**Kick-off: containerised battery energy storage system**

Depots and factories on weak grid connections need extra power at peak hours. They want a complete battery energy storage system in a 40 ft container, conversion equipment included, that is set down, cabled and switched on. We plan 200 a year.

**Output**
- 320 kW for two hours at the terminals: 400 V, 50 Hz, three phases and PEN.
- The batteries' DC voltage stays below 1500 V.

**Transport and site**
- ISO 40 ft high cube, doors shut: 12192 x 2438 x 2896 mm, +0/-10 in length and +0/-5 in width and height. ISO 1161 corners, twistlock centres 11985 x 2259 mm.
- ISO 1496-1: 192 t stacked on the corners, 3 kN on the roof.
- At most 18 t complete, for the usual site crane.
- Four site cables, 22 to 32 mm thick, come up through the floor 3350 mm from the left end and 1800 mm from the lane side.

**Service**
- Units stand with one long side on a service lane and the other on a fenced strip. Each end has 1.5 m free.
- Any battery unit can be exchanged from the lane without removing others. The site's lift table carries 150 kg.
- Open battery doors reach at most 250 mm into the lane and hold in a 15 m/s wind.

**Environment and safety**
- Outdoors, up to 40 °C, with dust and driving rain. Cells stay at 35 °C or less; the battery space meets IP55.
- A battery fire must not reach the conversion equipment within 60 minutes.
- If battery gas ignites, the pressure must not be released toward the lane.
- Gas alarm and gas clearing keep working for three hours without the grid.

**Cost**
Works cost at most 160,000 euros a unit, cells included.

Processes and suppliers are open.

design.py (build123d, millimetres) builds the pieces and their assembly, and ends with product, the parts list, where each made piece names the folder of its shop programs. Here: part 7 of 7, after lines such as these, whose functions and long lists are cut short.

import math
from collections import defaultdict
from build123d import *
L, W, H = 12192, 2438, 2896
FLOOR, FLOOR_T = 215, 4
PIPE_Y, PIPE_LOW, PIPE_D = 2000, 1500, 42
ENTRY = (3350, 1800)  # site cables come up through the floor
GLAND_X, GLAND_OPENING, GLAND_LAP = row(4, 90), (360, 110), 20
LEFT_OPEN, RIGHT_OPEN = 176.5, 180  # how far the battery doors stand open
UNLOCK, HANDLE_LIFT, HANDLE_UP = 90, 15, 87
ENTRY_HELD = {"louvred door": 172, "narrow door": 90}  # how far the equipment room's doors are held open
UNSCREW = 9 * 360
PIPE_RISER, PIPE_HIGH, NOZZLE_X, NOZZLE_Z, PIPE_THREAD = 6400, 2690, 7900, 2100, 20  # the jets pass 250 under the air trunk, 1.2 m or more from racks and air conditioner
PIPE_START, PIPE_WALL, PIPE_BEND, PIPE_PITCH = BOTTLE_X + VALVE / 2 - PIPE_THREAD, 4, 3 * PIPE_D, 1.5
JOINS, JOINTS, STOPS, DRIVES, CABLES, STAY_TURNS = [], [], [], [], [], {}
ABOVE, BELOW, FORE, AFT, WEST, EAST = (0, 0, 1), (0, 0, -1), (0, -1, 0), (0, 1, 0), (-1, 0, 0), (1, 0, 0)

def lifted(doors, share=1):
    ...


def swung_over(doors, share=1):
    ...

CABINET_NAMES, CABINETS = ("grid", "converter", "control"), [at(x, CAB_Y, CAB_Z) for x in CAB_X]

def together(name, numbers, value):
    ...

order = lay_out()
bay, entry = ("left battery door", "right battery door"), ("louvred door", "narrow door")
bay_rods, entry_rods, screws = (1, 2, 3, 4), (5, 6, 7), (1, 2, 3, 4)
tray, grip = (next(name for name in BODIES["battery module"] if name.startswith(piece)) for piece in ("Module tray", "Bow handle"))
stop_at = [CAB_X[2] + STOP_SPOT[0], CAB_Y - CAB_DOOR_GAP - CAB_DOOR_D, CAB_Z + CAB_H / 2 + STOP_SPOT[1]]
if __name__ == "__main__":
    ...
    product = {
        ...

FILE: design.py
        # Supplies and what they feed:
        #   grid 400 V 557 A, three phases and PEN by the gland plate: grid bars, current transformers, grid breaker, transformer (300 mm2)
        #   transformer 690 V 323 A: converter breaker 400 A (120 mm2), then a branch breaker 200 A for each converter, 167 A (50 mm2)
        #   each cluster 1229 V 157 A, 180 A when empty: series links, box (fuse, contactor, isolator in each pole), cluster breaker 200 A, its own converter (50 mm2);
        #     through tap fuses 25 A, its arrester and the insulation monitor (6 mm2)
        #   grid bars, fuse switch 50 A (16 mm2): arrester, and auxiliary breakers for meter, air conditioner 5 kW, standby supply, and the contactor of two exhaust fans 120 W (2.5 mm2)
        #   standby supply 230 V, four hours at 220 W: 24 V supply, and the contactor of the extraction fan 120 W (2.5 mm2)
        #   24 V 20 A, a 6.3 A fuse each: cluster 1 and cluster 2 (board, coils, and by the data leads module boards and 48 fans: 4.8 A); fire panel with detectors, sounders,
        #     beacon, shutters, valve and the extraction contactor's coil, 2.3 A; controller with screen and the exhaust contactor's coil; safety relay; guard relay; insulation monitor; lamps
        #   safety relay: both stop buttons, the transformer's gate and the fire panel in series; it drops the contactors and trips the grid, converter and cluster breakers
        #   guard relay: battery doors and hatch in series; it drops the contactors and bars the agent's release, and the controller precharges again once they are shut
        #   the equipment room's door switches: an input of the controller, for alarm and light only
        "cables": CABLES,
        "order": order,
        "show": [
            {"move": together("handle {}", entry_rods, HANDLE_LIFT) | together("module screw {}", screws, UNSCREW), "seconds": 0.3},
            {"move": together("lock rod {}", entry_rods, UNLOCK) | together("{} cabinet lock", CABINET_NAMES, 90) | {"guard lock": 90}, "seconds": 0.3},
            {"move": ENTRY_HELD | lifted(entry) | together("handle {}", entry_rods, HANDLE_UP) | {"battery module": 350, "guard door": 90, "hatch": 90}, "seconds": 1},
            {"move": swung_over(entry) | together("{} cabinet door", CABINET_NAMES, 90), "seconds": 0.5},
            {"move": lifted(entry, 0), "seconds": 0.2},
            {"move": lifted(entry + bay), "seconds": 0.2},
            {"move": swung_over(entry, 0) | swung_over(bay) | {"battery module": 0} | together("{} cabinet door", CABINET_NAMES, 0), "seconds": 0.7},
            {"move": lifted(entry + bay, 0) | together("module screw {}", screws, 0) | together("{} cabinet lock", CABINET_NAMES, 0) | together("isolator {}", (1, 2), 90)
             | {"guard door": 0, "hatch": 0}, "seconds": 0.4},
            {"move": {"left battery door": -LEFT_OPEN, "right battery door": 30 - RIGHT_OPEN, "guard lock": 0} | together("{}", entry, 0) | together("handle {}", entry_rods, HANDLE_LIFT), "seconds": 1.4},
            {"move": {"right battery door": -RIGHT_OPEN} | together("handle {}", bay_rods, 90 + HANDLE_LIFT), "seconds": 0.5},
            {"move": together("lock rod {}", bay_rods, -UNLOCK) | together("lock rod {}", entry_rods, 0), "seconds": 0.5},
            {"move": together("handle {}", bay_rods, 90) | together("handle {}", entry_rods, 0) | together("{} shutter", ("inlet", "outlet"), 60), "seconds": 0.4},
            {"move": together("exhaust fan {}", (1, 2), 1440) | {"extraction fan": 1440}, "seconds": 0.6, "steady": True},
        ],
        "spec": {
            "size": [None, None, H],
            "grams": 15500000,
            "volts": 1229, "amps": 314, "hz": 50, "ka": 20, "watts": 386000, "watts_lost": 18000, "cooling": "AF", "ip": "IP55",
            "mates": [
                ["Bottom left corner-1", "ISO 1161 corner"], ["DIN rail-1", "DIN rail"], ["System controller-1", "DIN foot"], ["Grid bar-1", "bar end 30"],
                ["Cable gland-1", "gland M40"], ["Gland plate-1", "gland hole M40", [ENTRY[0] + GLAND_X[0], ENTRY[1], FLOOR + FLOOR_T], list(ABOVE)],
                ["Emergency stop-1", "22 mm device"], ["Control door-1", "22 mm hole", stop_at, list(FORE)], ["Cell-1", "prismatic 280"],
            ],
            "swap": {"pull": list(FORE), "grip": grip, "release": "module screw 1", "live": False, "tools": True},
            "flows": [{"of": "extinguishing gas", "bar": 25, "in": [PIPE_START + 5, PIPE_Y, PIPE_LOW], "out": [NOZZLE_X, PIPE_Y, NOZZLE_Z - 10], "bore": 30}],
            "loads": [{"in": "Agent pipe-1", "bar": 25}],
        },
    }
